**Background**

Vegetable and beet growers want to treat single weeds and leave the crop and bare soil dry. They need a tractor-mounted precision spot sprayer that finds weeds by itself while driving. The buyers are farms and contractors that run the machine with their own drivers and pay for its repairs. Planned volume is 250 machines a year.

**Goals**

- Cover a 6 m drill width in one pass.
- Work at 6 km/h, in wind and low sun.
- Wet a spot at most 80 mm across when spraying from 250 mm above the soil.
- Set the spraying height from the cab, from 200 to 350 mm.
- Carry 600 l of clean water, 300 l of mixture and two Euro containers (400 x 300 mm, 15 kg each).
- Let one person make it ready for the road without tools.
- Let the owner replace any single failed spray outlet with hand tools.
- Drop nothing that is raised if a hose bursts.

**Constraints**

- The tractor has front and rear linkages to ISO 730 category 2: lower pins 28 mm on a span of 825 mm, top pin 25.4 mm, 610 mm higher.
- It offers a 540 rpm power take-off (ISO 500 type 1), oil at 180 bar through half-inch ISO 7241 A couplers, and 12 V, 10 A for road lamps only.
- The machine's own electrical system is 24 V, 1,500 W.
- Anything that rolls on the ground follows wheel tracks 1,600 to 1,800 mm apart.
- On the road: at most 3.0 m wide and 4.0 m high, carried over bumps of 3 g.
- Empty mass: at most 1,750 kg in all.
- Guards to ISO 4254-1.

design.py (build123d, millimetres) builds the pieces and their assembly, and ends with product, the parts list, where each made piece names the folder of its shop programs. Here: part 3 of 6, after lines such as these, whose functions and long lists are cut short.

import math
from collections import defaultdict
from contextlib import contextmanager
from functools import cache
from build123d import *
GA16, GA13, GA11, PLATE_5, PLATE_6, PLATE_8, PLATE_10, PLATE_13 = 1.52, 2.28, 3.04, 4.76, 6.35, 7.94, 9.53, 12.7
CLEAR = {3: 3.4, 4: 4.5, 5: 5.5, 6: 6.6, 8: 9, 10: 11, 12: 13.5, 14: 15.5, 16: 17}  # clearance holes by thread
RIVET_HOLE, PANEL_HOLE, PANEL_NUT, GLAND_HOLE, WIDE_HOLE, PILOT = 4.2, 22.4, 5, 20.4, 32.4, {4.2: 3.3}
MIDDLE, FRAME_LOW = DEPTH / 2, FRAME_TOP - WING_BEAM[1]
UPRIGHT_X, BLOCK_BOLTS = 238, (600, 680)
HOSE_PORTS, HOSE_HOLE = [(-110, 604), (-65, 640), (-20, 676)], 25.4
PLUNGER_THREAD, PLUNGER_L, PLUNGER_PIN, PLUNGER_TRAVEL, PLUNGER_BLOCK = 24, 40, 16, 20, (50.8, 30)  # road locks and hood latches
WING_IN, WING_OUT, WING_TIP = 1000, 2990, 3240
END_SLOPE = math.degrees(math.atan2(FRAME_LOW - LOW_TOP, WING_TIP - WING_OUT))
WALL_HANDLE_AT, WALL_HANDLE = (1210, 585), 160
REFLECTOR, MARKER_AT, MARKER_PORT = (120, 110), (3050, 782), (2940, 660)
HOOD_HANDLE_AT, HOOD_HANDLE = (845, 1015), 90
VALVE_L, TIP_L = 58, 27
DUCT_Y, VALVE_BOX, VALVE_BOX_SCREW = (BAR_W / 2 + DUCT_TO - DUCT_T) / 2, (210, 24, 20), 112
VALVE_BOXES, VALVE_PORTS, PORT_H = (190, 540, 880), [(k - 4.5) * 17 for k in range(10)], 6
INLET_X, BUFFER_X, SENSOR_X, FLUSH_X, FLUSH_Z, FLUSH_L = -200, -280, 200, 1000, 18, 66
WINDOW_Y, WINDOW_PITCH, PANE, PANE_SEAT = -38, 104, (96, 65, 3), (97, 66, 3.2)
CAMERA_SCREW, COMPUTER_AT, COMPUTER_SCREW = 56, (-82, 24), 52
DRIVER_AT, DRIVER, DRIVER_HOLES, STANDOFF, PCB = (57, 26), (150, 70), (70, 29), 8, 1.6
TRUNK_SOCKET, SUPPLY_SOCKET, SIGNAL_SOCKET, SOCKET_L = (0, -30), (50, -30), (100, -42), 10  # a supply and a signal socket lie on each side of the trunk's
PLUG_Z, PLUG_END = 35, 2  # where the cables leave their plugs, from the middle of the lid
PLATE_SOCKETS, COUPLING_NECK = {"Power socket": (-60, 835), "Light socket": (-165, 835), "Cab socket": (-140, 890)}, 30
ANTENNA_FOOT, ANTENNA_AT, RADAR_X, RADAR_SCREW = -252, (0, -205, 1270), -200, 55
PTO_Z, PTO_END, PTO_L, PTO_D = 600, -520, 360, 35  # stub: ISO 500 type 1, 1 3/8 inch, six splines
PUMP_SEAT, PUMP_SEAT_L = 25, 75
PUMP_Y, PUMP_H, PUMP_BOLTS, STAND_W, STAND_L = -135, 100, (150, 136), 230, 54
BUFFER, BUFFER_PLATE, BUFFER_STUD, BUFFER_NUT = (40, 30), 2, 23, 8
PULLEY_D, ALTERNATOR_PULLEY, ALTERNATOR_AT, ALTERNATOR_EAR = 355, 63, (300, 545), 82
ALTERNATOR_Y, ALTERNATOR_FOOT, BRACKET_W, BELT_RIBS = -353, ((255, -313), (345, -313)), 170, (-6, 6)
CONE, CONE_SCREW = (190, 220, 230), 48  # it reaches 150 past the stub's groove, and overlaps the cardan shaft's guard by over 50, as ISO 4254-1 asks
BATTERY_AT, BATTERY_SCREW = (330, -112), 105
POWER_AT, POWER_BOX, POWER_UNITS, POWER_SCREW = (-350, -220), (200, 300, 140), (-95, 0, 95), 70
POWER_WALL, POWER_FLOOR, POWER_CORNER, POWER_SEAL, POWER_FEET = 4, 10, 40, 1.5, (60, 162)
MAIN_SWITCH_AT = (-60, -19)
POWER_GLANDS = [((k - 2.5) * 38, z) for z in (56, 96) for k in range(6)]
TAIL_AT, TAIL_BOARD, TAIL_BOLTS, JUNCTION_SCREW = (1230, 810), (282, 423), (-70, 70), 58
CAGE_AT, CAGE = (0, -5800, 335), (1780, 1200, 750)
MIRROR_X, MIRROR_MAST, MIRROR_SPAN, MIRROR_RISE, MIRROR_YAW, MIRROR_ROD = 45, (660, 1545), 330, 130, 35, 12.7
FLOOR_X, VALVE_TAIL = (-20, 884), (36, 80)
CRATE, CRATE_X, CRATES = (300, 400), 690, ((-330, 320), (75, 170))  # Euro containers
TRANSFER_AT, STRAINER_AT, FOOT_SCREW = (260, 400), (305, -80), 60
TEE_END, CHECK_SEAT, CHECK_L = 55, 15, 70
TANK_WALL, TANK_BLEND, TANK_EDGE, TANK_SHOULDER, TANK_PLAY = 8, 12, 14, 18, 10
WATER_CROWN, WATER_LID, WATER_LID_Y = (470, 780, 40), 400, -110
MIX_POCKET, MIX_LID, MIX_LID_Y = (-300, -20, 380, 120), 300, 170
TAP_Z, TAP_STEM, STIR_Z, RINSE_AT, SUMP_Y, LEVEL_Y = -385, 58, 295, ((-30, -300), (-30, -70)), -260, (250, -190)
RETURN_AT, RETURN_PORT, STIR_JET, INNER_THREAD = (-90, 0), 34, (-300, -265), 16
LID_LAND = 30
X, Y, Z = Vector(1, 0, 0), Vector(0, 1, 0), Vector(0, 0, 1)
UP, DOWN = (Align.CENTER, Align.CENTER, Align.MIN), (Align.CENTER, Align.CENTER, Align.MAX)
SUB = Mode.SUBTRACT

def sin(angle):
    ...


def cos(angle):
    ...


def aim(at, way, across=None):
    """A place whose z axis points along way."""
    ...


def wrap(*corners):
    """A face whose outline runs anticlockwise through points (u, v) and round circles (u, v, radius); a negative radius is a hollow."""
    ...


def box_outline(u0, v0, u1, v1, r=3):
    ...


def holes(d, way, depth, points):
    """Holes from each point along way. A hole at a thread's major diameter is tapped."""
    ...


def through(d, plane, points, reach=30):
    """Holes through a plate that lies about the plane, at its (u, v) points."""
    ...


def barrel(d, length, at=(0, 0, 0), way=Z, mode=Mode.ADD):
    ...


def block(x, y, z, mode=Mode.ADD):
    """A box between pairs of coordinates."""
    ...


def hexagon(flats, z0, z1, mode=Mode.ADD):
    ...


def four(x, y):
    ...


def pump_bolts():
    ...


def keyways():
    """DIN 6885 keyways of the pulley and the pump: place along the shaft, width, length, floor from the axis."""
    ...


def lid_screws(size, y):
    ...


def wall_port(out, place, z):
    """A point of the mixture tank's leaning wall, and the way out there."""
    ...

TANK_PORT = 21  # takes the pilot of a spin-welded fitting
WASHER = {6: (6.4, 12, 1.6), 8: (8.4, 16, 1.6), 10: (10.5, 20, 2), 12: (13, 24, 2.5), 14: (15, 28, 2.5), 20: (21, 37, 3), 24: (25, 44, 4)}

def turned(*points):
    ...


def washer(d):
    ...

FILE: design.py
def make_plunger_body():
    """Its hexagon seats on z = 0."""
    with BuildPart() as body:
        add(turned((0, -PLUNGER_L), (PLUNGER_THREAD - 2, -PLUNGER_L), (PLUNGER_THREAD, 1 - PLUNGER_L), (PLUNGER_THREAD, 0), (0, 0)))
        hexagon(27, 0, 12)
        Cylinder(PLUNGER_PIN / 2 + 0.03, 3 * PLUNGER_L, mode=SUB)
    return body.part


def make_plunger_bolt():
    """Pin and knob, as they stand when locked."""
    tip = -PLUNGER_L - PLUNGER_TRAVEL
    return turned((0, tip), (PLUNGER_PIN - 4, tip), (PLUNGER_PIN, tip + 2), (PLUNGER_PIN, 12.3), (20, 12.3), (20, 44), (40, 52), (40, 58), (30, 64), (0, 64))


def belt_groove(d):
    """Two SPZ grooves at that pitch diameter."""
    return [(d + 4, -14), *[(d + rise, z + side) for z in BELT_RIBS for rise, side in ((4, -4.85), (-18, -1.05), (-18, 1.05), (4, 4.85))], (d + 4, 14)]


def make_drive_pulley():
    """The keyway is at +y, and the set screw at +x."""
    with BuildPart() as pulley:
        add(turned((PTO_D, -20), (60, -20), (60, -4), (PULLEY_D - 34, -4), (PULLEY_D - 34, -14), *belt_groove(PULLEY_D), (PULLEY_D - 34, 14), (PULLEY_D - 34, 4), (60, 4), (60, 20), (PTO_D, 20)))
        holes(8, -X, 14, [(30, 0, -13)])
        block((-5, 5), (0, PTO_D / 2 + 3.3), (-20, 20), SUB)
        through(70, Plane.XY, [(100 * cos(a), 100 * sin(a)) for a in range(0, 360, 60)])
    return pulley.part


def shaft_key(width, length, high):
    with BuildPart() as key:
        with BuildSketch():
            SlotOverall(length, width)
        extrude(amount=high)
    return key.part


def make_pulley_key():
    return shaft_key(*keyways()[0][1:3], 8)


def make_pump_key():
    return shaft_key(*keyways()[1][1:3], 7)


BELT_SPAN = math.hypot(ALTERNATOR_AT[0], ALTERNATOR_AT[1] - PTO_Z)


def make_v_belt():
    """The drive pulley is at the origin, and the alternator along +x."""
    with BuildPart() as belt:
        path = wrap((0, 0, PULLEY_D / 2), (BELT_SPAN, 0, ALTERNATOR_PULLEY / 2)).outer_wire()
        start, way = path @ 0, path % 0
        with BuildSketch(Plane(start, way.cross(Z), way)):
            ribs = [(u, v + side) for v in BELT_RIBS[::-1] for u, side in ((3, 4.85), (2, 4.85), (-6, 2.09), (-6, -2.09), (2, -4.85), (3, -4.85))]
            Polygon((5, ribs[-1][1]), (5, ribs[0][1]), *ribs[1:-1], align=None)
        sweep(path=path)
    return belt.part


def make_alternator():
    """The front face is z = 0, the body lies toward -z, and the ears on the y axis."""
    with BuildPart() as stator:
        add(turned((17.2, 0), (128, 0), (138, -12), (138, -105), (120, -135), (0, -135), (0, -110), (17.2, -110), (17.2, -86), (92, -86), (92, -34), (17.2, -34)))
        extrude(wrap((0, -ALTERNATOR_EAR, 13), (40, 0, 10), (0, ALTERNATOR_EAR, 13), (-40, 0, 10)), -14)
        through(17.2, Plane.XY, [(0, 0)])
        through(CLEAR[10], Plane.XY, [(0, s * ALTERNATOR_EAR) for s in (-1, 1)], 15)
        for s in (-1, 1):
            barrel(8, 18, (s * 25, 52, -118), Y)
    return stator.part


def make_alternator_rotor():
    """The middle of the pulley is at z = 0."""
    return turned((0, -132), (17, -132), (17, -108), (91, -108), (91, -58), (17, -58), (17, -14), *belt_groove(ALTERNATOR_PULLEY), (24, 14), (24, 20), (0, 20))


def make_spray_pump():
    """Twin diaphragm; the shaft is the y axis, and the foot lies PUMP_H below it."""
    with BuildPart() as pump:
        barrel(130, 110, (0, -55, 0), Y)
        barrel(96, 220, (-110, 0, 0), X)
        for s in (-1, 1):
            barrel(124, 34, (s * 104, 0, 0), X * s)
            barrel(30, 90, (s * 121, 0, 0))
            barrel(19, 35, (s * 60, 0, 90))
        barrel(34, 276, (-138, 0, 90), X)
        block((-40, 40), (-45, 45), (-PUMP_H, -40))
        block((-90, 90), (-82, 82), (-PUMP_H, 10 - PUMP_H))
        through(CLEAR[8], Plane.XY.offset(-PUMP_H), pump_bolts(), 12)
        holes(40.2, Y, 96, [(0, -55, 0)])
    return pump.part


def make_pump_shaft():
    """Hollow, about z; its mouth is z = 0, its keyway at +y, and its grub screw at +x."""
    with BuildPart() as shaft:
        add(turned((PUMP_SEAT, 0), (40, 0), (40, 115), (0, 115), (0, 60), (PUMP_SEAT, 60)))
        block((-4, 4), (0, PUMP_SEAT / 2 + 3.3), (0, 60), SUB)
        holes(8, -X, 10, [(20, 0, 10)])
    return shaft.part


def make_mount_stud():
    """The lower plate of a rubber mount; it seats on z = 0."""
    return turned((0, -BUFFER_STUD), (8, -BUFFER_STUD), (8, 0), (BUFFER[0] - 0.6, 0), (BUFFER[0] - 0.6, BUFFER_PLATE), (0, BUFFER_PLATE))


def make_mount_rubber():
    (d, h), floor = BUFFER, BUFFER[1] - BUFFER_NUT - 1
    return turned((0, BUFFER_PLATE), (d, BUFFER_PLATE), (d, h - BUFFER_PLATE), (12.5, h - BUFFER_PLATE), (12.5, floor), (0, floor))


def make_mount_nut():
    (d, h), floor = BUFFER, BUFFER[1] - BUFFER_NUT
    return turned((0, floor - 1), (12.5, floor - 1), (12.5, h - BUFFER_PLATE), (d - 0.6, h - BUFFER_PLATE), (d - 0.6, h), (8, h), (8, floor), (0, floor))


def make_pto_cone():
    base, mouth, length = CONE
    with BuildPart() as cone:
        add(turned((70, 0), (base, 0), (mouth, length), (mouth - 6, length), (base - 6, 3), (70, 3)))
        through(4.6, Plane.XY, four(CONE_SCREW, CONE_SCREW), 5)
    return cone.part


def power_lid_screws():
    """They lie outside the gasket."""
    return four(POWER_BOX[0] / 2 - 8, POWER_BOX[1] / 2 - 8)


def power_unit_screws():
    return [(s * POWER_SCREW, y) for y in POWER_UNITS for s in (-1, 1)]


def make_power_box():
    """Its feet lie outside and its bosses are blind, so that no screw pierces it."""
    width, length, height = POWER_BOX
    with BuildPart() as box:
        with BuildSketch():
            RectangleRounded(width, length, 8)
        extrude(amount=height)
        with BuildSketch():
            with GridLocations(2 * POWER_FEET[0], 0, 2, 1):
                RectangleRounded(24, 2 * POWER_FEET[1] + 20, 6)
        extrude(amount=POWER_WALL)
        with BuildSketch(Plane.XY.offset(POWER_WALL)):
            RectangleRounded(width - 2 * POWER_WALL, length - 2 * POWER_WALL, POWER_CORNER - POWER_WALL)
        extrude(amount=height, mode=SUB)
        for x, y in power_unit_screws():
            barrel(16, POWER_FLOOR, (x, y, 0))
        for x, y in power_lid_screws():  # the lid closes on these lands
            barrel(10, POWER_SEAL, (x, y, height))
        holes(5, -Z, 7, [(x, y, POWER_FLOOR) for x, y in power_unit_screws()])
        holes(5, -Z, 14, [(x, y, height + POWER_SEAL) for x, y in power_lid_screws()])
        through(CLEAR[6], Plane.XY, four(*POWER_FEET), 5)
        through(GLAND_HOLE, Plane.YZ.offset(-width / 2), POWER_GLANDS, 6)
    return box.part


def make_power_lid():
    with BuildPart() as lid:
        with BuildSketch():
            RectangleRounded(*POWER_BOX[:2], 8)
        extrude(amount=POWER_WALL)
        through(CLEAR[5], Plane.XY, power_lid_screws())
        through(PANEL_HOLE, Plane.XY, [MAIN_SWITCH_AT])
    return lid.part


def make_power_seal():
    """It hangs under the lid, and the box's rim squeezes it by a quarter."""
    with BuildPart() as seal:
        with BuildSketch():
            for inset, mode in ((0.5, Mode.ADD), (POWER_WALL - 0.5, SUB)):
                RectangleRounded(POWER_BOX[0] - 2 * inset, POWER_BOX[1] - 2 * inset, POWER_CORNER - inset, mode=mode)
        extrude(amount=-POWER_SEAL / 0.75)
    return seal.part


def footed(size, screw, hole, foot=4):
    """A unit in a case, on a foot with two holes along x."""
    with BuildPart() as unit:
        Box(*size, align=UP)
        fillet(unit.edges().filter_by(Axis.Z) + unit.edges().group_by(Axis.Z)[-1], 5)
        with BuildSketch():
            RectangleRounded(2 * screw + 3 * hole, 30, 5)
        extrude(amount=foot)
        through(hole, Plane.XY, [(s * screw, 0) for s in (-1, 1)])
    return unit.part


def make_battery():
    with BuildPart() as battery:
        add(footed((180, 76, 160), BATTERY_SCREW, CLEAR[6]))
        for s in (-1, 1):
            barrel(12, 10, (s * 60, 0, 160))
    return battery.part


def make_contactor():
    with BuildPart() as unit:
        add(footed((70, 50, 60), POWER_SCREW, CLEAR[5]))
        for s in (-1, 1):
            barrel(8, 12, (s * 18, 0, 60))
    return unit.part


def make_fuse_block():
    return footed((120, 70, 36), POWER_SCREW, CLEAR[5])


def make_router():
    return footed((120, 80, 32), POWER_SCREW, CLEAR[5])


def make_junction_box():
    """One gland looks forward, and two to each side."""
    with BuildPart() as box:
        add(footed((90, 70, 46), JUNCTION_SCREW, CLEAR[6]))
        barrel(20, 55, (0, 0, 28), -Y)
        for y in (-20, 20):
            barrel(14, 120, (-60, y, 28), X)
    return box.part


def make_speed_radar():
    """Its foot is z = 0; the horn looks along z and 35 degrees toward -y."""
    with BuildPart() as radar:
        add(footed((80, 70, 50), RADAR_SCREW, CLEAR[6]))
        barrel(60, 60, (0, 0, 35), Z * cos(35) - Y * sin(35))
        barrel(12, 47, (0, 0, 25), Y)
    return radar.part


def manifold(outlets, tail=16):
    """A valve block on two screws along y; it stands on z = 0."""
    with BuildPart() as unit:
        block((-32, 32), (-55, 55), (0, 40))
        through(CLEAR[6], Plane.XY, [(0, s * (BLOCK_BOLTS[1] - BLOCK_BOLTS[0]) / 2) for s in (-1, 1)], 50)
        for x, y in outlets:
            barrel(14, 14, (math.copysign(32, x), y, 20), X * math.copysign(1, x))
        for s in (-1, 1):
            barrel(tail, 16, (s * 18, 55, 20), Y)
    return unit.part


def make_hydraulic_block():
    with BuildPart() as unit:
        add(manifold([(s, y) for s in (-1, 1) for y in (-35, -10)]))
        for s in (-1, 1):
            barrel(24, 30, (s * 16, 12, 40))  # the coils of the shut-off valves, under one plug
        block((-24, 24), (4, 20), (70, 82))
    return unit.part


def make_spray_regulator():
    with BuildPart() as unit:
        add(manifold([(1, z - sum(BLOCK_BOLTS) / 2) for _, z in HOSE_PORTS], 25))
        barrel(44, 36, (0, 0, 40))
    return unit.part


def panel_item(length, *front):
    """A unit that a nut holds in one 22 mm hole; it bears on z = 0."""
    return turned((0, -length), (22, -length), (22, 0), *front)


def make_stop_button():
    return panel_item(45, (30, 0), (30, 14), (20, 14), (20, 20), (40, 22), (40, 30), (28, 36), (0, 37))


def make_main_switch():
    with BuildPart() as switch:
        add(panel_item(36, (44, 0), (40, 10), (0, 10)))
        extrude(Plane.XY.offset(10) * box_outline(-6, -22, 6, 22, 5), 20)
    return switch.part


def make_antenna():
    return panel_item(14, (60, 0), (60, 30), (44, 52), (0, 58))


def make_status_lamp():
    with BuildPart() as lamp:
        add(panel_item(14, (100, 0), (100, 8), (0, 8)))
        with BuildSketch():
            RectangleRounded(110, 150, 12)
        extrude(amount=8)
        with BuildSketch(Plane.XZ):
            with Locations((0, 8)):
                Ellipse(44, 40)
            with Locations((0, 8)):
                Rectangle(50, 50, align=Align.MIN, mode=Mode.INTERSECT)
        revolve(axis=Axis.Z)
    return lamp.part


def make_marker_lamp():
    return panel_item(14, (76, 0), (76, 30), (60, 44), (0, 48))


def make_tail_lamp():
    return panel_item(14, (122, 0), (122, 26), (110, 36), (0, 40))

def make_tail_reflector():
    return turned((0, 0), (80, 0), (80, 5), (0, 5))


def bow_handle(pitch, d, height):
    """Its two tapped feet stand on z = 0, along x."""
    with BuildPart() as handle:
        with BuildLine(Plane.XZ) as path:
            FilletPolyline((-pitch / 2, 0), (-pitch / 2, height), (pitch / 2, height), (pitch / 2, 0), radius=d)
        with BuildSketch(Plane((-pitch / 2, 0, 0))):
            Circle(d / 2)
        sweep(path=path.wire())
        holes(6, Z, 12, [(s * pitch / 2, 0, 0) for s in (-1, 1)])
    return handle.part


def make_wall_handle():
    return bow_handle(WALL_HANDLE, 16, 36)


def make_hood_handle():
    return bow_handle(HOOD_HANDLE, 14, 32)


def make_oil_coupling():
    return panel_item(30, (28, 0), (28, 14), (20.5, 14), (20.5, 40), (0, 40))


def make_hose_coupling():
    return panel_item(30, (34, 0), (34, 12), (32, 12), (32, 38), (0, 38))


def make_return_coupling():
    return turned((0, -COUPLING_NECK), (32, -COUPLING_NECK), (32, 0), (46, 0), (46, 12), (38, 12), (38, 38), (0, 38))


def make_inlet_reducer():
    """It screws on the feed coupling's neck; its mouth is z = 0, and its hose tail looks along z."""
    return turned((22, 0), (30, 0), (30, 70), (50, 78), (50, 130), (19, 136), (19, 160), (0, 160), (0, 15), (22, 15))


def make_power_socket():
    return panel_item(30, (36, 0), (36, 40), (18, 50), (0, 50))


def make_selector_knob():
    with BuildPart() as knob:
        add(panel_item(40, (58, 0), (54, 12), (0, 12)))
        extrude(Plane.XY.offset(12) * box_outline(-7, -28, 7, 28, 6), 16)
    return knob.part


def make_display():
    with BuildPart() as display:
        add(panel_item(20, (30, 0), (30, 5), (0, 5)))
        with BuildSketch():
            RectangleRounded(170, 115, 8)
        extrude(amount=16)
        block((-72, 72), (-45, 45), (15, 16), SUB)
    return display.part


def make_pressure_gauge():
    return panel_item(24, (96, 0), (100, 4), (100, 34), (92, 34), (92, 31), (0, 31))


def make_test_port():
    return panel_item(24, (32, 0), (32, 10), (22, 10), (22, 34), (0, 34))


def make_drain_valve():
    """It lies behind its panel, whose inside is z = 0; the bore runs along x."""
    with BuildPart() as valve:
        add(turned((0, -48), (40, -48), (40, 0), (22, 0), (22, 12), (8, 12), (8, 24), (0, 24)))
        barrel(26, 100, (-50, 0, -28), X)
    return valve.part


def make_panel_valve():
    with BuildPart() as valve:
        add(make_drain_valve())
        for s in (-1, 1):
            barrel(19, VALVE_TAIL[1] - 28, (s * VALVE_TAIL[0], 0, -28), -Z)
    return valve.part


def make_valve_handle():
    with BuildPart() as handle:
        extrude(Plane.XY.offset(14) * wrap((-42, 0, 9), (0, -4, 14), (42, 0, 9), (0, 4, 14)), 24)
        holes(8, Z, 10, [(0, 0, 14)])
    return handle.part


def make_solenoid_valve():
    """The inlet screws up into the bar, whose underside is z = 0; the plug looks toward +y."""
    with BuildPart() as valve:
        add(turned((0, 9), (10, 9), (10, 0), (17, 0), (17, -8), (26, -8), (26, 8 - VALVE_L), (17, 8 - VALVE_L), (17, -VALVE_L), (12, -VALVE_L), (12, -VALVE_L - 8), (0, -VALVE_L - 8)))
        block((-6, 6), (10, 22), (-36, -22))
    return valve.part


def make_valve_box():
    """Ten keyed M8 sockets on a sealed body."""
    with BuildPart() as box:
        Box(*VALVE_BOX, align=UP)
        with BuildSketch():
            SlotCenterToCenter(2 * VALVE_BOX_SCREW, 14)
        extrude(amount=4)
        with Locations([(x, 0, VALVE_BOX[2]) for x in VALVE_PORTS]):
            Cylinder(5, PORT_H, align=UP)
        through(4.6, Plane.XY, [(s * VALVE_BOX_SCREW, 0) for s in (-1, 1)])
    return box.part


def make_nozzle_tip():
    return turned((12, 0), (20, 0), (20, -18), (10, -20), (7, -TIP_L), (0.5, -TIP_L), (0.5, -20), (6, -16), (6, -9), (12, -9))


def make_bar_plug():
    with BuildPart() as plug:
        Cylinder(10, 8, align=DOWN)
        hexagon(10, -5, 0, SUB)
    return plug.part


def bar_fitting(*above):
    return turned((0, -10), (12, -10), (12, 0), *above)


def make_main_valve():
    with BuildPart() as valve:
        add(bar_fitting((30, 0), (30, 40), (36, 40), (36, 80), (0, 80)))
        barrel(13, 40, (0, 0, 22), X)
    return valve.part


def make_pressure_buffer():
    return bar_fitting((20, 0), (20, 14), (62, 34), (62, 76), (40, 94), (0, 98))


def make_pressure_sensor():
    return bar_fitting((22, 0), (22, 44), (12, 44), (12, 58), (0, 58))


def make_flush_valve():
    """It lies along z, and its outlet looks along -y, to the ground."""
    with BuildPart() as valve:
        add(bar_fitting((22, 0), (22, 12), (26, 12), (26, FLUSH_L), (0, FLUSH_L)))
        barrel(10, 50, (0, 0, FLUSH_L - 12), -Y)
    return valve.part


def make_pane():
    with BuildPart() as pane:
        with BuildSketch():
            RectangleRounded(*PANE[:2], 8)
        extrude(amount=PANE[2])
    return pane.part


def make_camera():
    """Colour and stereo depth; it looks toward -z."""
    with BuildPart() as camera:
        block((-46, 46), (-14, 14), (0, 24))
        block((-8, 8), (-25, 25), (0, 3))
        through(CLEAR[3], Plane.XY, [(0, s * 20) for s in (-1, 1)])
        for x in (-28, 0, 28):
            barrel(16, 8, (x, 0, 0), -Z)
    return camera.part


def make_computer():
    with BuildPart() as module:
        block((-57, 57), (-20, 20), (0, 3))
        block((-46, 46), (-28, 30), (0, 20))
        through(CLEAR[3], Plane.XY, [(s * COMPUTER_SCREW, 0) for s in (-1, 1)])
    return module.part


def make_standoff():
    with BuildPart() as standoff:
        Cylinder(1.5, 5, align=DOWN)
        hexagon(5.5, 0, STANDOFF)
        holes(3, -Z, 6, [(0, 0, STANDOFF)])
    return standoff.part


def panel_socket(neck, d):
    with BuildPart() as socket:
        add(turned((0, -SOCKET_L), (neck, -SOCKET_L), (neck, 0), (d, 4), (d, 16), (0, 16)))
        hexagon(neck + 5, 0, 4)
    return socket.part


def angled_plug(d, cable, socket):
    """A keyed plug for one cable, which leaves toward +y."""
    with BuildPart() as plug:
        add(turned((d, 5), (d + 5, 5), (d + 5, 24), (d - 1, 26), (d - 1, PLUG_Z + 11), (0, PLUG_Z + 11), (0, 16), (d, 16)))
        barrel(cable, PLUG_END - socket[1], (0, 0, PLUG_Z), Y)
    return plug.part


def socket_cap(d):
    return turned((d, 5), (d + 4, 5), (d + 4, 19), (0, 19), (0, 16), (d, 16))


def make_box_socket():
    return panel_socket(20, 23)


def make_trunk_socket():
    return panel_socket(32, 33)


def make_signal_socket():
    return panel_socket(20, 12)


def make_box_plug():
    return angled_plug(23, 18, SUPPLY_SOCKET)


def make_trunk_plug():
    return angled_plug(33, 20, TRUNK_SOCKET)


def make_signal_plug():
    return angled_plug(12, 10, SIGNAL_SOCKET)


def make_box_cap():
    return socket_cap(23)


def make_signal_cap():
    return socket_cap(12)


def make_reflector():
    with BuildPart() as reflector:
        with BuildSketch():
            RectangleRounded(*REFLECTOR, 5)
        extrude(amount=4)
    return reflector.part


def make_lamp_housing():
    """It is bolted on its back, y = 0; the indicator hangs below."""
    with BuildPart() as housing:
        block((-48, 48), (-100, 0), (-42, 68))
        fillet(housing.edges().filter_by(lambda e: e.center().Y < -1), 16)
        holes(10, -Y, 20, [(0, 0, 0)])
        holes(60, Z, 10, [(0, -52, -42)])
    return housing.part


def make_lamp_lens():
    return turned((0, 10), (60, 10), (60, 0), (84, 0), (88, -30), (78, -66), (50, -88), (0, -94))


def make_position_lens():
    return turned((0, 0), (58, 0), (56, 4), (40, 9), (0, 12))


def make_mirror():
    """Its socket stands on the z axis; the glass looks toward +y."""
    with BuildPart() as head:
        with BuildSketch(Plane.XZ.offset(-14)):
            RectangleRounded(320, 180, 45)
        extrude(amount=-42)
        fillet(head.edges().group_by(Axis.Y)[0], 28)
        with BuildSketch(Plane.XZ.offset(-56)):
            RectangleRounded(300, 160, 36)
        extrude(amount=3, mode=SUB)
        block((-16, 16), (-14, 16), (-40, 20))
        holes(MIRROR_ROD, Z, 40, [(0, 0, -40)])
    return head.part


def crate(height):
    with BuildPart() as box:
        Box(280, 380, height - 12, align=UP)
        with Locations([(a * 130, b * 180, 0) for a in (-1, 1) for b in (-1, 1)]):
            Box(36, 36, height - 12, align=UP)
        for z0, z1 in ((0, 14), (height - 50, height - 42), (height - 22, height)):
            with BuildSketch(Plane.XY.offset(z0)):
                RectangleRounded(*CRATE, 6)
            extrude(amount=z1 - z0)
        block((-137, 137), (-187, 187), (3, height - 3), SUB)
    return box.part


def make_tall_crate():
    return crate(CRATES[0][1])


def make_low_crate():
    return crate(CRATES[1][1])


def make_transfer_pump():
    with BuildPart() as pump:
        barrel(90, 170, (0, -70, 60), Y)
        block((-50, 50), (-130, -70), (12, 110))
        barrel(25, 30, (0, -130, 60), -Y)  # inlet
        barrel(30, 120, (-60, -100, 120), X)  # outlet manifold, with three hose tails and a nipple for the gauge
        for x in (-40, 0, 40):
            barrel(19, 45, (x, -100, 120))
        barrel(12, 10, (60, -100, 120), X)
        block((-72, 72), (-20, 20), (0, 4))
        block((-25, 25), (-60, 60), (0, 25))
        through(CLEAR[6], Plane.XY, [(s * FOOT_SCREW, 0) for s in (-1, 1)], 5)
    return pump.part


def make_strainer():
    with BuildPart() as strainer:
        add(turned((0, 0), (76, 0), (80, 120), (96, 120), (96, 170), (0, 176)))
        barrel(25, 150, (0, -75, 145), Y)
        barrel(26, 2 * TEE_END, (-TEE_END, -75, 145), X)  # inlet tee
        block((-72, 72), (-20, 20), (0, 4))
        through(CLEAR[6], Plane.XY, [(s * FOOT_SCREW, 0) for s in (-1, 1)], 5)
    return strainer.part


def make_check_valve():
    """It screws on an end of the strainer's tee; its mouth is z = 0, and its hose tail looks along z."""
    return turned((26, 0), (36, 0), (44, 8), (44, 42), (19, 48), (19, CHECK_L), (0, CHECK_L), (0, CHECK_SEAT), (26, CHECK_SEAT))


def tank_fitting(*outside):
    """A spin-welded fitting; the tank's wall is at z = 0."""
    return turned((0, -TANK_WALL), (TANK_PORT - 0.2, -TANK_WALL), (TANK_PORT - 0.2, 0), *outside)


def make_tank_elbow():
    with BuildPart() as elbow:
        add(tank_fitting((46, 0), (46, 6), (28, 10), (28, 44), (0, 48)))
        barrel(19, 40, (0, 0, 30), X)
        holes(INNER_THREAD, Z, TANK_WALL + 2, [(0, 0, -TANK_WALL)])
    return elbow.part


def make_tank_tee():
    with BuildPart() as tee:
        add(make_tank_elbow())
        barrel(19, 40, (0, 0, 30), -Y)
    return tee.part


def make_tank_boss():
    with BuildPart() as boss:
        add(tank_fitting((42, 0), (42, 6), (32, 10), (32, 20), (0, 20)))
        hexagon(22, 20, 28)
    return boss.part


def make_rinse_head():
    """It screws up into a fitting of the roof, whose inside is z = 0."""
    return turned((0, TANK_WALL), (INNER_THREAD, TANK_WALL), (INNER_THREAD, 0), (20, 0), (20, -60), (36, -68), (36, -92), (20, -104), (0, -104))


def make_stirring_jet():
    """A down pipe with a venturi just over the floor; the origin is inside the wall, at its union."""
    at, out = wall_port(-Y, 0, STIR_Z)
    foot = Vector(0, *STIR_JET) - at + out * TANK_WALL
    with BuildPart() as jet:
        with BuildLine() as path:
            FilletPolyline((0, 0, 0), out * (foot.Y / out.Y), foot, foot + Y * 40, radius=30)
        with BuildSketch(Plane((0, 0, 0), z_dir=out)):
            Circle(10)
        sweep(path=path.wire())
        barrel(INNER_THREAD, TANK_WALL, (0, 0, 0), out)
        barrel(28, 18, -out * 2, -out)
        add(Solid.make_cone(12, 20, 70, Plane(foot + Y * 36, z_dir=Y)))
    return jet.part


def make_return_jet():
    """Spin-welded under the floor, which is z = 0; the hose comes from +x, and the jet leaves inside toward -x."""
    pilot = RETURN_PORT - 0.2
    with BuildPart() as jet:
        add(turned((0, -45), (28, -45), (pilot, -40), (pilot, 0), (64, 0), (64, 8), (44, 12), (44, 56), (0, 60)))
        barrel(25, 60, (0, 0, 36), X)
        barrel(15, 20, (0, 0, -26), -X, SUB)
    return jet.part


def make_tank_sump():
    with BuildPart() as sump:
        add(tank_fitting((120, 0), (120, 36), (90, 56), (0, 56)))
        barrel(25, 170, (-85, 0, 28), X)
    return sump.part


def make_level_sensor():
    return tank_fitting((56, 0), (56, 22), (14, 26), (14, 34), (0, 34))


def make_tank_tap():
    with BuildPart() as tap:
        add(tank_fitting((50, 0), (50, 10), (40, 14), (40, 90), (0, 96)))
        barrel(22, 50, (0, 0, 75), -Y)
        barrel(8, 44, (0, 0, TAP_STEM), Y)
    return tap.part


def lid_ring(size):
    mouth = size - 2 * LID_LAND
    with BuildPart() as collar:
        add(turned((mouth - 8, -TANK_WALL), (mouth - 1, -TANK_WALL), (mouth - 1, 0), (size, 0), (size, 6), (mouth + 14, 6), (mouth + 14, 14), (mouth - 8, 14)))
        through(4.6, Plane.XY, lid_screws(size, 0))
    return collar.part


def tank_lid(size):
    mouth = size - 2 * LID_LAND
    with BuildPart() as lid:
        add(turned((0, 0), (mouth - 8, 0), (mouth - 8, 14), (mouth + 12, 14), (mouth + 10, 20), (0, 20)))
        through(30, Plane.XY, [(0, 0)])  # for the breather
    return lid.part


def make_water_lid_ring():
    return lid_ring(WATER_LID)


def make_water_lid():
    return tank_lid(WATER_LID)


def make_mix_lid_ring():
    return lid_ring(MIX_LID)


def make_mix_lid():
    return tank_lid(MIX_LID)


def make_lid_grip():
    """The lid's handle, with the breather in it."""
    with BuildPart() as grip:
        extrude(wrap((-90, 0, 14), (0, -6, 24), (90, 0, 14), (0, 6, 24)), 20)
        barrel(30, 4, (0, 0, 0), -Z)
    return grip.part


# =============================================================== Catalogue units
HYDRAULIC_CYLINDER_BORE = 63  # bore
HYDRAULIC_CYLINDER_ROD = 35  # rod diameter
HYDRAULIC_CYLINDER_CLOSED = 525  # from pin to pin, closed
HYDRAULIC_CYLINDER_TUBE = 75  # tube's outside diameter
HYDRAULIC_CYLINDER_PIN = 30  # pin diameter
HYDRAULIC_CYLINDER_EYE = 60  # eye's or fork's outside diameter
HYDRAULIC_CYLINDER_EYE_W = 35  # width of the eye or fork, along the pin
HYDRAULIC_CYLINDER_SLOT = 0  # gap in the fork (0 = an eye)
HYDRAULIC_CYLINDER_NECK = 34.0  # from a pin to the shoulder behind it
HYDRAULIC_CYLINDER_BASE = 28  # thickness of the base
HYDRAULIC_CYLINDER_PISTON = 50  # length of the piston
HYDRAULIC_CYLINDER_GLAND = 67.0  # length of the gland that guides the rod
HYDRAULIC_CYLINDER_PORT = 16.7  # port thread's outside diameter


def hydraulic_cylinder_helper(x, way):
    with BuildPart() as end:  # an eye, or a fork when SLOT isn't 0
        with Locations(Location((x, 0, 0), (90, 0, 0))):
            Cylinder(HYDRAULIC_CYLINDER_EYE / 2, HYDRAULIC_CYLINDER_EYE_W)
        with Locations((x + way * HYDRAULIC_CYLINDER_NECK / 2, 0, 0)):
            Box(HYDRAULIC_CYLINDER_NECK, HYDRAULIC_CYLINDER_EYE_W, HYDRAULIC_CYLINDER_EYE * 0.8)
        with Locations(Location((x, 0, 0), (90, 0, 0))):
            Cylinder(HYDRAULIC_CYLINDER_PIN / 2 + 0.1, HYDRAULIC_CYLINDER_EYE_W, mode=Mode.SUBTRACT)
        if HYDRAULIC_CYLINDER_SLOT:
            with Locations((x, 0, 0)):
                Box(HYDRAULIC_CYLINDER_EYE + 3, HYDRAULIC_CYLINDER_SLOT, HYDRAULIC_CYLINDER_EYE + 3, mode=Mode.SUBTRACT)
    return end.part


def make_hydraulic_cylinder_barrel():
    front = HYDRAULIC_CYLINDER_CLOSED - HYDRAULIC_CYLINDER_NECK - 12
    with BuildPart() as barrel:
        with Locations(Location(((HYDRAULIC_CYLINDER_NECK + front) / 2, 0, 0), (0, 90, 0))):
            Cylinder(HYDRAULIC_CYLINDER_TUBE / 2, front - HYDRAULIC_CYLINDER_NECK)
        chamfer(barrel.edges().filter_by(GeomType.CIRCLE), 2)
        with BuildSketch(Plane.YZ.offset(front - 10)):
            Circle(HYDRAULIC_CYLINDER_TUBE / 2)
            Circle(HYDRAULIC_CYLINDER_TUBE / 2 - 1, mode=Mode.SUBTRACT)
        extrude(amount=1.5, mode=Mode.SUBTRACT)  # the joint of the screwed gland
        for x in (HYDRAULIC_CYLINDER_NECK + HYDRAULIC_CYLINDER_BASE + 4, front - HYDRAULIC_CYLINDER_GLAND):  # oil ports
            with Locations((x, 0, HYDRAULIC_CYLINDER_TUBE / 4 + 5)):
                Cylinder(HYDRAULIC_CYLINDER_PORT / 2 + 4, HYDRAULIC_CYLINDER_TUBE / 2 + 10)
            with Locations((x, 0, HYDRAULIC_CYLINDER_TUBE / 2 + 4)):
                Cylinder(HYDRAULIC_CYLINDER_PORT / 2, 12, mode=Mode.SUBTRACT)
        with Locations(Location(((HYDRAULIC_CYLINDER_NECK + HYDRAULIC_CYLINDER_BASE + front - HYDRAULIC_CYLINDER_GLAND) / 2, 0, 0), (0, 90, 0))):
            Cylinder(HYDRAULIC_CYLINDER_BORE / 2, front - HYDRAULIC_CYLINDER_GLAND - HYDRAULIC_CYLINDER_NECK - HYDRAULIC_CYLINDER_BASE, mode=Mode.SUBTRACT)
        with Locations(Location((front - HYDRAULIC_CYLINDER_GLAND / 2, 0, 0), (0, 90, 0))):
            Cylinder(HYDRAULIC_CYLINDER_ROD / 2 + 0.05, HYDRAULIC_CYLINDER_GLAND + 2, mode=Mode.SUBTRACT)
        add(hydraulic_cylinder_helper(0, 1))
    return barrel.part


def make_hydraulic_cylinder_rod():
    tail = HYDRAULIC_CYLINDER_NECK + HYDRAULIC_CYLINDER_BASE
    with BuildPart() as rod:
        with Locations(Location((tail + HYDRAULIC_CYLINDER_PISTON / 2, 0, 0), (0, 90, 0))):
            Cylinder(HYDRAULIC_CYLINDER_BORE / 2 - 0.05, HYDRAULIC_CYLINDER_PISTON)
        with Locations(Location(((tail + HYDRAULIC_CYLINDER_CLOSED - HYDRAULIC_CYLINDER_NECK + 2) / 2, 0, 0), (0, 90, 0))):
            Cylinder(HYDRAULIC_CYLINDER_ROD / 2, HYDRAULIC_CYLINDER_CLOSED - HYDRAULIC_CYLINDER_NECK + 2 - tail)
        add(hydraulic_cylinder_helper(HYDRAULIC_CYLINDER_CLOSED, -1))
        with BuildSketch(Plane.YZ.offset(HYDRAULIC_CYLINDER_CLOSED - HYDRAULIC_CYLINDER_NECK)):  # the eye is screwed in or out to level the wing, and this nut locks it
            RegularPolygon(23, 6, major_radius=False, rotation=30)
        extrude(amount=-10)
    return rod.part


LINCH_PIN_D = 8  # pin diameter
LINCH_PIN_L = 42  # length under the head
LINCH_PIN_HEAD = 12.5  # head diameter
LINCH_PIN_TALL = 10  # head height
LINCH_PIN_RING = 48  # ring, outside diameter
LINCH_PIN_WIRE = 3.4  # ring wire


def make_linch_pin_pin():
    with BuildPart() as pin:
        with Locations((0, 0, LINCH_PIN_TALL / 2)):
            Cylinder(LINCH_PIN_HEAD / 2, LINCH_PIN_TALL)
        fillet(pin.edges().filter_by(GeomType.CIRCLE).sort_by(Axis.Z)[-1], 0.25 * LINCH_PIN_HEAD)
        with Locations((0, 0, -LINCH_PIN_L / 2)):
            Cylinder(LINCH_PIN_D / 2, LINCH_PIN_L)
        chamfer(pin.edges().filter_by(GeomType.CIRCLE).sort_by(Axis.Z)[0], 0.6 * LINCH_PIN_D, 0.25 * LINCH_PIN_D)  # the tapered tip
        with Locations(Location((0, 0, LINCH_PIN_TALL / 2), (0, 90, 0))):
            Cylinder(LINCH_PIN_WIRE / 2 + 0.15, LINCH_PIN_HEAD + 1, mode=Mode.SUBTRACT)  # the ring's ends turn in this hole
    return pin.part


def make_linch_pin_ring():
    r = (LINCH_PIN_RING - LINCH_PIN_WIRE) / 2
    out = (LINCH_PIN_HEAD + LINCH_PIN_WIRE) / 2
    down = math.sqrt(r * r - out * out)  # from the hole to the ring's middle
    lean = math.asin((LINCH_PIN_D + LINCH_PIN_WIRE + 0.1) / 2 / (down + r))  # closed, the ring rests on the pin's side
    with BuildPart() as ring:
        with BuildLine(Plane.XZ) as path:  # the two ends are bent straight into the head
            Line((0.5, 0), (out, 0))
            ThreePointArc((out, 0), (0, -down - r), (-out, 0))
            Line((-out, 0), (-0.5, 0))
            fillet([v for v in path.vertices() if abs(v.X) > 1], 1.5 * LINCH_PIN_WIRE)
        with BuildSketch(Plane((0.5, 0, 0), z_dir=(1, 0, 0))):
            Circle(LINCH_PIN_WIRE / 2)
        sweep(path=path.wires()[0])
    return Pos(0, 0, LINCH_PIN_TALL / 2) * Rot(math.degrees(lean), 0, 0) * ring.part


FLANGED_BUSH_COMPOSITE_BORE = 12  # shaft diameter
FLANGED_BUSH_COMPOSITE_OD = 14  # housing bore
FLANGED_BUSH_COMPOSITE_L = 9  # length in all, flange included
FLANGED_BUSH_COMPOSITE_FLANGE = 20  # flange diameter
FLANGED_BUSH_COMPOSITE_WALL = 1.0  # wall and flange thickness
FLANGED_BUSH_COMPOSITE_CH = 0.6  # length of the 20 degree lead-in outside


def make_flanged_bush_composite_bush():
    lead = FLANGED_BUSH_COMPOSITE_CH * math.tan(math.radians(20))
    with BuildPart() as bush:
        with Locations((0, 0, FLANGED_BUSH_COMPOSITE_WALL - FLANGED_BUSH_COMPOSITE_L)):
            Cylinder(FLANGED_BUSH_COMPOSITE_OD / 2, FLANGED_BUSH_COMPOSITE_L, align=(Align.CENTER, Align.CENTER, Align.MIN))
        chamfer(bush.edges().filter_by(GeomType.CIRCLE).sort_by(Axis.Z)[0], FLANGED_BUSH_COMPOSITE_CH, lead, reference=bush.faces().filter_by(GeomType.CYLINDER)[0])
        Cylinder(FLANGED_BUSH_COMPOSITE_FLANGE / 2, FLANGED_BUSH_COMPOSITE_WALL, align=(Align.CENTER, Align.CENTER, Align.MIN))
        Cylinder(FLANGED_BUSH_COMPOSITE_BORE / 2, 3 * FLANGED_BUSH_COMPOSITE_L, mode=Mode.SUBTRACT)
        fillet(bush.edges().filter_by(GeomType.CIRCLE).group_by(Axis.Z)[-1].sort_by(SortBy.RADIUS)[0], 0.9 * FLANGED_BUSH_COMPOSITE_WALL)  # the bend
        with Locations((0, -FLANGED_BUSH_COMPOSITE_FLANGE / 2, 0)):
            Box(0.1 + 0.008 * FLANGED_BUSH_COMPOSITE_OD, FLANGED_BUSH_COMPOSITE_FLANGE, 3 * FLANGED_BUSH_COMPOSITE_L, mode=Mode.SUBTRACT)  # the joint
    return bush.part


PILLOW_BLOCK_H = 47.6  # shaft height
PILLOW_BLOCK_L = 167  # length of the foot
PILLOW_BLOCK_A = 48  # width of the foot
PILLOW_BLOCK_E = 127  # bolt spacing
PILLOW_BLOCK_HOLE = 17  # bolt slot width
PILLOW_BLOCK_SLOT = 21  # bolt slot length
PILLOW_BLOCK_G = 18  # foot thickness at the bolts
PILLOW_BLOCK_TOP = 93  # height in all
PILLOW_BLOCK_BODY = 33  # width of the housing round the bearing
PILLOW_BLOCK_BORE = 35  # shaft diameter
PILLOW_BLOCK_SEAT = 72  # ball seat of the insert
PILLOW_BLOCK_B = 42.9  # inner ring's length
PILLOW_BLOCK_SHORT = 17.5  # inner ring from the middle to its short end
PILLOW_BLOCK_BO = 20  # insert's outer ring width
PILLOW_BLOCK_RIM = 46.1  # inner ring's outside
PILLOW_BLOCK_GRUB = 8  # two grub screws, 120 degrees apart
PILLOW_BLOCK_KEY = 4  # hexagon key for them
PILLOW_BLOCK_END = 7  # grub screws from the long end


def make_pillow_block_housing():
    hub = PILLOW_BLOCK_TOP - PILLOW_BLOCK_H
    with BuildPart() as housing:
        with BuildSketch():
            RectangleRounded(PILLOW_BLOCK_L, PILLOW_BLOCK_A, 0.3 * PILLOW_BLOCK_A)
        extrude(amount=PILLOW_BLOCK_G)
        fillet(housing.edges().group_by(Axis.Z)[-1], 2)
        with BuildSketch(Plane.XZ):
            with Locations((0, PILLOW_BLOCK_H)):
                Circle(hub)
            Polygon((-1.12 * hub, 0.5 * PILLOW_BLOCK_G), (1.12 * hub, 0.5 * PILLOW_BLOCK_G), (hub, PILLOW_BLOCK_H), (-hub, PILLOW_BLOCK_H), align=None)
        extrude(amount=PILLOW_BLOCK_BODY / 2, both=True)
        split(bisect_by=Plane.XY)  # nothing hangs below the foot
        with Locations(Pos(0, 0, PILLOW_BLOCK_H) * Rot(0, 40, 0)):  # the grease nipple
            Cylinder(3.5, hub + 3, align=(Align.CENTER, Align.CENTER, Align.MIN))
            Cylinder(2.2, hub + 7, align=(Align.CENTER, Align.CENTER, Align.MIN))
        with Locations((0, 0, PILLOW_BLOCK_H)):
            Sphere(PILLOW_BLOCK_SEAT / 2 + 0.2, mode=Mode.SUBTRACT)  # the insert swivels in this seat
        with Locations((0, PILLOW_BLOCK_BODY / 2, PILLOW_BLOCK_H)):
            Box(PILLOW_BLOCK_BO + 0.6, PILLOW_BLOCK_BODY, PILLOW_BLOCK_SEAT + 0.4, mode=Mode.SUBTRACT)  # the insert goes in here, turned on edge
        Box(1.7 * hub, PILLOW_BLOCK_A - 14, 0.6 * PILLOW_BLOCK_G, mode=Mode.SUBTRACT)  # hollow below
        with BuildSketch():
            with Locations((-PILLOW_BLOCK_E / 2, 0), (PILLOW_BLOCK_E / 2, 0)):
                SlotOverall(PILLOW_BLOCK_SLOT, PILLOW_BLOCK_HOLE)
        extrude(amount=PILLOW_BLOCK_G, mode=Mode.SUBTRACT)
    return housing.part


def make_pillow_block_outer_ring():
    with BuildPart() as ring:
        Sphere(PILLOW_BLOCK_SEAT / 2)
        Cylinder(PILLOW_BLOCK_SEAT, PILLOW_BLOCK_BO, mode=Mode.INTERSECT)
        Cylinder(PILLOW_BLOCK_RIM / 2 + 0.05, PILLOW_BLOCK_BO, mode=Mode.SUBTRACT)
        with Locations((0, 0, -PILLOW_BLOCK_BO / 2), (0, 0, PILLOW_BLOCK_BO / 2)):
            Cylinder(0.2 * PILLOW_BLOCK_RIM + 0.3 * PILLOW_BLOCK_SEAT, 2.4, mode=Mode.SUBTRACT)  # the seals lie a little deep
    return Location((0, 0, PILLOW_BLOCK_H), (90, 0, 0)) * ring.part


def make_pillow_block_inner_ring():
    with BuildPart() as ring:
        Cylinder(PILLOW_BLOCK_RIM / 2, PILLOW_BLOCK_B, align=(Align.CENTER, Align.CENTER, Align.MIN))
        chamfer(ring.edges().filter_by(GeomType.CIRCLE), 0.6)
        Cylinder(PILLOW_BLOCK_BORE / 2, 3 * PILLOW_BLOCK_B, mode=Mode.SUBTRACT)
        for turn in (80, -160):
            side = Pos(0, 0, PILLOW_BLOCK_B - PILLOW_BLOCK_END) * Rot(0, 0, turn) * Pos(PILLOW_BLOCK_RIM / 2, 0, 0) * Rot(0, 90, 0)
            with Locations(side):
                Cylinder(PILLOW_BLOCK_GRUB / 2, 1.6, mode=Mode.SUBTRACT)  # a grub screw, just under the surface
            with BuildSketch(Plane(side)):
                RegularPolygon(PILLOW_BLOCK_KEY / math.sqrt(3), 6)
            extrude(amount=-3, mode=Mode.SUBTRACT)
    return Location((0, PILLOW_BLOCK_SHORT, PILLOW_BLOCK_H), (90, 0, 0)) * ring.part


PNEUMATIC_WHEEL_D = 400  # diameter, inflated
PNEUMATIC_WHEEL_W = 100  # tyre width, inflated
PNEUMATIC_WHEEL_BEAD = 202  # rim diameter under the tyre's beads
PNEUMATIC_WHEEL_RW = 62  # rim width between its flanges
PNEUMATIC_WHEEL_MID = 45.0  # the tyre's middle above z = 0
PNEUMATIC_WHEEL_THICK = 7  # tyre thickness at the tread
PNEUMATIC_WHEEL_HUB = 90  # hub length over the bearings' inner rings
PNEUMATIC_WHEEL_BORE = 25  # bearings' bore, for the axle
PNEUMATIC_WHEEL_SEAT = 52  # bearings' outside diameter
PNEUMATIC_WHEEL_WIDE = 15  # width of one bearing
PNEUMATIC_WHEEL_PCD = 100  # circle of the four rim bolts


def make_pneumatic_wheel_rim():
    with BuildPart() as rim:
        with Locations((0, 0, PNEUMATIC_WHEEL_MID)):
            Cylinder(PNEUMATIC_WHEEL_BEAD / 2, PNEUMATIC_WHEEL_RW + 5)
        with Locations((0, 0, PNEUMATIC_WHEEL_MID + PNEUMATIC_WHEEL_RW / 2 + 1.25), (0, 0, PNEUMATIC_WHEEL_MID - PNEUMATIC_WHEEL_RW / 2 - 1.25)):
            Cylinder(PNEUMATIC_WHEEL_BEAD / 2 + 11, 2.5)  # flanges
        with Locations((0, 0, PNEUMATIC_WHEEL_MID)):
            Cylinder(PNEUMATIC_WHEEL_BEAD / 2 - 2.5, PNEUMATIC_WHEEL_RW + 5, mode=Mode.SUBTRACT)
            Cylinder(PNEUMATIC_WHEEL_BEAD / 2 - 2, 4)  # the two halves meet here
            Cylinder(PNEUMATIC_WHEEL_SEAT / 2 + 2.5, PNEUMATIC_WHEEL_HUB - 2)
            with PolarLocations(PNEUMATIC_WHEEL_PCD / 2, 4, 45):
                Cylinder(4, 24)  # M8 bolts and nuts
            Cylinder(PNEUMATIC_WHEEL_SEAT / 2 - 2, PNEUMATIC_WHEEL_HUB, mode=Mode.SUBTRACT)
        with BuildSketch(Plane.XY.offset(PNEUMATIC_WHEEL_MID - 8)):
            with PolarLocations(PNEUMATIC_WHEEL_PCD / 2, 4, 45):
                RegularPolygon(7.5, 6)
        extrude(amount=16)
        with Locations((0, 0, 1 + PNEUMATIC_WHEEL_WIDE / 2), (0, 0, PNEUMATIC_WHEEL_HUB - 1 - PNEUMATIC_WHEEL_WIDE / 2)):
            Cylinder(PNEUMATIC_WHEEL_SEAT / 2, PNEUMATIC_WHEEL_WIDE, mode=Mode.SUBTRACT)  # bearing seats
        with Locations(Location((PNEUMATIC_WHEEL_BEAD / 2, 0, PNEUMATIC_WHEEL_MID + 9), (0, 90, 0))):
            Cylinder(4.5, 12, mode=Mode.SUBTRACT)  # valve hole
    return rim.part


def make_pneumatic_wheel_bearings():
    with BuildPart() as bearings:
        with Locations((0, 0, PNEUMATIC_WHEEL_HUB / 2)):
            Cylinder(PNEUMATIC_WHEEL_BORE / 2 + 2.5, PNEUMATIC_WHEEL_HUB)  # inner rings and the spacer tube between them
        with Locations((0, 0, 1 + PNEUMATIC_WHEEL_WIDE / 2), (0, 0, PNEUMATIC_WHEEL_HUB - 1 - PNEUMATIC_WHEEL_WIDE / 2)):
            Cylinder(PNEUMATIC_WHEEL_SEAT / 2, PNEUMATIC_WHEEL_WIDE)
        with Locations((0, 0, PNEUMATIC_WHEEL_HUB / 2)):
            Cylinder(PNEUMATIC_WHEEL_BORE / 2, PNEUMATIC_WHEEL_HUB, mode=Mode.SUBTRACT)
    return bearings.part


def make_pneumatic_wheel_tyre():
    middle, tall = (PNEUMATIC_WHEEL_D + PNEUMATIC_WHEEL_BEAD) / 4, (PNEUMATIC_WHEEL_D - PNEUMATIC_WHEEL_BEAD) / 4
    with BuildPart() as tyre:
        with BuildSketch(Plane.XZ):
            with Locations((middle, PNEUMATIC_WHEEL_MID)):
                RectangleRounded(2 * tall, PNEUMATIC_WHEEL_W, tall * 0.94)
            with Locations((PNEUMATIC_WHEEL_BEAD / 2 + 8, PNEUMATIC_WHEEL_MID)):
                Rectangle(16, PNEUMATIC_WHEEL_RW)
            with Locations((middle, PNEUMATIC_WHEEL_MID)):
                RectangleRounded(2 * (tall - PNEUMATIC_WHEEL_THICK), PNEUMATIC_WHEEL_W - PNEUMATIC_WHEEL_THICK * 1.4, (tall - PNEUMATIC_WHEEL_THICK) * 0.94, mode=Mode.SUBTRACT)
            with Locations((PNEUMATIC_WHEEL_BEAD / 2 + 8, PNEUMATIC_WHEEL_MID)):
                Rectangle(20, PNEUMATIC_WHEEL_RW - 26, mode=Mode.SUBTRACT)  # open between the beads
            with Locations((PNEUMATIC_WHEEL_BEAD / 2 + 4, PNEUMATIC_WHEEL_MID + PNEUMATIC_WHEEL_RW), (PNEUMATIC_WHEEL_BEAD / 2 + 4, PNEUMATIC_WHEEL_MID - PNEUMATIC_WHEEL_RW)):
                Rectangle(16, PNEUMATIC_WHEEL_RW, mode=Mode.SUBTRACT)  # room for the rim's flanges
            with Locations(*[(PNEUMATIC_WHEEL_D / 2 - k * k * PNEUMATIC_WHEEL_W * 0.006, PNEUMATIC_WHEEL_MID + k * PNEUMATIC_WHEEL_W * 0.07) for k in (-5, -3, -1, 1, 3, 5)]):
                Rectangle(8, 2.5, mode=Mode.SUBTRACT)  # tread grooves
        revolve(axis=Axis.Z)
    return tyre.part


def make_pneumatic_wheel_tube():
    middle, tall = (PNEUMATIC_WHEEL_D + PNEUMATIC_WHEEL_BEAD) / 4, (PNEUMATIC_WHEEL_D - PNEUMATIC_WHEEL_BEAD) / 4 - PNEUMATIC_WHEEL_THICK - 0.4
    wide, bend = PNEUMATIC_WHEEL_W / 2 - PNEUMATIC_WHEEL_THICK * 0.7 - 0.4, PNEUMATIC_WHEEL_BEAD / 2 - 10
    with BuildPart() as tube:
        with Locations(Location((middle - tall - (middle - tall - bend) / 2 + 0.5, 0, PNEUMATIC_WHEEL_MID + 9), (0, 90, 0))):
            Cylinder(4, middle - tall - bend + 5)  # valve, through the rim
        with Locations((bend, 0, PNEUMATIC_WHEEL_MID + 20)):
            Cylinder(4, 30)  # bent out to the side, with its cap
        with BuildSketch(Plane.XZ):
            with Locations((middle, PNEUMATIC_WHEEL_MID)):
                RectangleRounded(2 * tall, 2 * wide, tall * 0.94)
        revolve(axis=Axis.Z)
        with BuildSketch(Plane.XZ):
            with Locations((middle, PNEUMATIC_WHEEL_MID)):
                RectangleRounded(2 * tall - 4, 2 * wide - 4, tall * 0.94 - 2)
        revolve(axis=Axis.Z, mode=Mode.SUBTRACT)
    return tube.part


GAS_SPRING_L = 585  # length extended, between the balls' middles
GAS_SPRING_STROKE = 250  # stroke
GAS_SPRING_ROD = 8  # rod diameter
GAS_SPRING_TUBE = 18  # tube diameter
GAS_SPRING_BODY = 292  # tube length
GAS_SPRING_BALL = 10  # ball diameter
GAS_SPRING_RISE = 11  # ball's middle above the bracket
GAS_SPRING_HEAD = 16  # socket's outer diameter
GAS_SPRING_SHANK = 10  # socket's shank diameter
GAS_SPRING_END = 20  # ball's middle to the shank's end
GAS_SPRING_TH = 6  # stud's thread
GAS_SPRING_TL = 12.5  # length of the stud's thread
GAS_SPRING_HEX = 8  # across the stud's flats


def gas_spring_helper(x, way):
    with BuildPart() as socket:  # a ball socket at x, its shank pointing along way
        with Locations((x, 0, GAS_SPRING_RISE - 0.3 * GAS_SPRING_BALL)):
            Cylinder(GAS_SPRING_HEAD / 2, GAS_SPRING_BALL, align=(Align.CENTER, Align.CENTER, Align.MIN))
        fillet(socket.faces().sort_by(Axis.Z)[-1].edges(), 0.15 * GAS_SPRING_BALL)
        with Locations(Location((x + way * 0.4 * GAS_SPRING_HEAD, 0, GAS_SPRING_RISE), (0, 90 * way, 0))):
            Cylinder(GAS_SPRING_SHANK / 2, GAS_SPRING_END - 0.4 * GAS_SPRING_HEAD, align=(Align.CENTER, Align.CENTER, Align.MIN))
        with Locations((x, 0, GAS_SPRING_RISE)):
            Sphere(GAS_SPRING_BALL / 2 + 0.1, mode=Mode.SUBTRACT)
    return socket.part


def make_gas_spring_tube_stud():
    up, down = (Align.CENTER, Align.CENTER, Align.MIN), (Align.CENTER, Align.CENTER, Align.MAX)
    with BuildPart() as stud:
        with BuildSketch():
            RegularPolygon(GAS_SPRING_HEX / 2, 6, major_radius=False)
        extrude(amount=0.35 * GAS_SPRING_RISE)
        Cylinder(0.27 * GAS_SPRING_BALL, GAS_SPRING_RISE, align=up)
        Cylinder(GAS_SPRING_TH / 2, GAS_SPRING_TL, align=down)
        with Locations((0, 0, GAS_SPRING_RISE)):
            Sphere(GAS_SPRING_BALL / 2)
    return stud.part


def make_gas_spring_tube():
    with BuildPart() as tube:
        with Locations(Location((GAS_SPRING_END, 0, GAS_SPRING_RISE), (0, 90, 0))):
            Cylinder(GAS_SPRING_TUBE / 2, GAS_SPRING_BODY, align=(Align.CENTER, Align.CENTER, Align.MIN))
        fillet(tube.faces().sort_by(Axis.X)[0].edges(), 0.2 * GAS_SPRING_TUBE)
        fillet(tube.faces().sort_by(Axis.X)[-1].edges(), 0.1 * GAS_SPRING_TUBE)
        with Locations(Location((GAS_SPRING_END + GAS_SPRING_BODY - 0.6 * GAS_SPRING_TUBE, 0, GAS_SPRING_RISE), (0, 90, 0))):
            Torus(GAS_SPRING_TUBE / 2 + 0.6, 1.2, mode=Mode.SUBTRACT)  # the groove rolled in to hold the rod's guide
        with Locations(Location((GAS_SPRING_END + GAS_SPRING_BODY, 0, GAS_SPRING_RISE), (0, 90, 0))):
            Cylinder(GAS_SPRING_ROD / 2 + 0.1, GAS_SPRING_BODY - 6, align=(Align.CENTER, Align.CENTER, Align.MAX), mode=Mode.SUBTRACT)
        add(gas_spring_helper(0, 1))
    return tube.part


def make_gas_spring_rod():
    with BuildPart() as rod:
        with Locations(Location((GAS_SPRING_L - GAS_SPRING_END, 0, GAS_SPRING_RISE), (0, 90, 0))):
            Cylinder(GAS_SPRING_ROD / 2, GAS_SPRING_L - 2 * GAS_SPRING_END - 8 - GAS_SPRING_STROKE, align=(Align.CENTER, Align.CENTER, Align.MAX))  # its inner end stops short of the tube's end when pushed in
        add(gas_spring_helper(GAS_SPRING_L, -1))
    return rod.part


def make_gas_spring_rod_stud():
    with BuildPart() as stud:
        add(make_gas_spring_tube_stud().moved(Location((GAS_SPRING_L, 0, 0))))
    return stud.part


# =============================================================== Layout: where each copy sits, what holds it, and the order of assembly
AT, BODIES = defaultdict(list), defaultdict(list)
JOINS, JOINTS, STOPS, LOOPS, DRIVES, TOOLS, CABLES, MOUNTED, ORDER = [], [], [], [], [], [], [], [], []
BENCHES = [ORDER]


def listed(vector):
    return [round(v, 3) + 0 for v in vector]

class Site:
    """A body and the frame in which its pieces are placed. hand = -1 mirrors it to the right side, end = -1 to the rear of the modules."""

    def __init__(self, body="frame", hand=1, end=1, shift=(0, 0, 0)):
        self.body, self.hand, self.end, self.shift = body, hand, end, Vector(shift)

    def but(self, **changes):
        return Site(**{**vars(self), **changes})

    def way(self, v):
        v = Vector(v)
        return Vector(v.X * self.hand, v.Y * self.end, v.Z)

    def point(self, p):
        return self.way(Vector(p) + self.shift - Y * MIDDLE) + Y * MIDDLE

    def place(self, at, flip):
        """A mirrored place takes the same piece, turned over across its own plane of symmetry."""
        plane = Plane(at if isinstance(at, Location) else Pos(at))
        turned_over = self.hand * self.end
        x, z = (self.way(v) * (turned_over if flip == axis else 1) for axis, v in (("x", plane.x_dir), ("z", plane.z_dir)))
        return Plane(self.point(plane.origin), x, z).location

    def motion(self, come, travel):
        if isinstance(come, list):
            return {"path": [listed(self.way(move)) for move in come]}
        return {"from": listed(self.way(come)), "travel": travel}

    def put(self, piece, at, come=Z, travel=80, flip="y", step=None, **joins):
        """One step of assembly: one copy, or a list of them. Gives the name or names."""
        names = []
        for place in at if isinstance(at, list) else [at]:
            AT[piece].append(self.place(place, flip))
            names.append(f"{piece}-{len(AT[piece])}")
            JOINS.extend([names[-1], other, how] for how, others in joins.items() for other in ([others] if isinstance(others, str) else others))
        BODIES[self.body] += names
        if step == "same":
            BENCHES[-1][-1]["put"] += names
        else:
            BENCHES[-1].append({"put": list(names), **(step or self.motion(come, travel))})
        return names if isinstance(at, list) else names[0]

    def fasten(self, piece, points, out, washer=None, travel=None, path=None):
        """Screws, nuts or rivets on the face that looks along out. A screw without a lock nut is set in medium thread locker."""
        travel = travel or 15 + float(piece.partition("x")[2] or 30)
        if washer:
            self.put(f"Washer M{washer}", [aim(p, out) for p in points], path or out, travel)
        lift = out * (WASHER[washer][2] if washer else 0)
        return self.put(piece, [aim(Vector(p) + lift, out) for p in points], path or out, travel)

    def mount(self, piece, points, out, thick, across=None):
        """Units in 22 mm holes, with their nuts behind the sheet."""
        names = self.put(piece, [aim(p, out, across) for p in points], out, 60)
        self.put("Panel nut", [aim(Vector(p) - out * (thick + PANEL_NUT), out, across) for p in points], -out, 80)
        return names

    def glands(self, points, out, piece="Cable gland", path=None, thick=GA16):
        self.put(piece, [aim(p, out) for p in points], path or out, 20)
        self.put(f"{piece} nut", [aim(Vector(p) - out * thick, -out) for p in points], -out, 20)

    def rivet_nuts(self, tube, points, out, piece="Rivet nut"):
        self.put(piece, [aim(p, out) for p in points], out, 20, crimp=tube)

    @contextmanager
    def group(self, name, come=Z, travel=400):
        BENCHES.append([])
        yield
        steps = BENCHES.pop()
        BENCHES[-1] += [{"group": name, "steps": steps}, {"put": ["@" + name], **self.motion(come, travel)}]

    def joint(self, name, kind, on, at, axis, span=None, **more):
        """This body's joint. A mirrored hinge turns the mirrored way."""
        sense = self.hand * self.end if kind == "hinge" else 1
        JOINTS.append({"name": name, "type": kind, "on": on, "moves": self.body, "at": listed(self.point(at)), "axis": listed(self.way(axis) * sense), **({"range": list(span)} if span else {}), **more})

    def pin(self, other, at, axis):
        LOOPS.append({"between": [self.body, other], "at": listed(self.point(at)), "axis": listed(axis)})

    def via(self, at, way=None):
        return [self.body, listed(self.point(at))] + ([listed(self.way(way).normalized())] if way else [])


FRAME, SIDES = Site(), {"left": 1, "right": -1}
CAGE_SITE = Site(shift=CAGE_AT)
END_PLANE = Plane((WING_OUT, MIDDLE, FRAME_LOW), (cos(END_SLOPE), 0, -sin(END_SLOPE)), (sin(END_SLOPE), 0, cos(END_SLOPE)))


def rising(start, end):
    """The place of a piece whose x axis runs from start to end, with its z axis in the upright plane."""
    way = (Vector(end) - Vector(start)).normalized()
    return Plane((Vector(start) + Vector(end)) / 2, way, way.cross(Z.cross(way))).location


def on_xz(y, point):
    return Vector(point[0], y, point[1])


def on_yz(x, point):
    return Vector(x, *point)
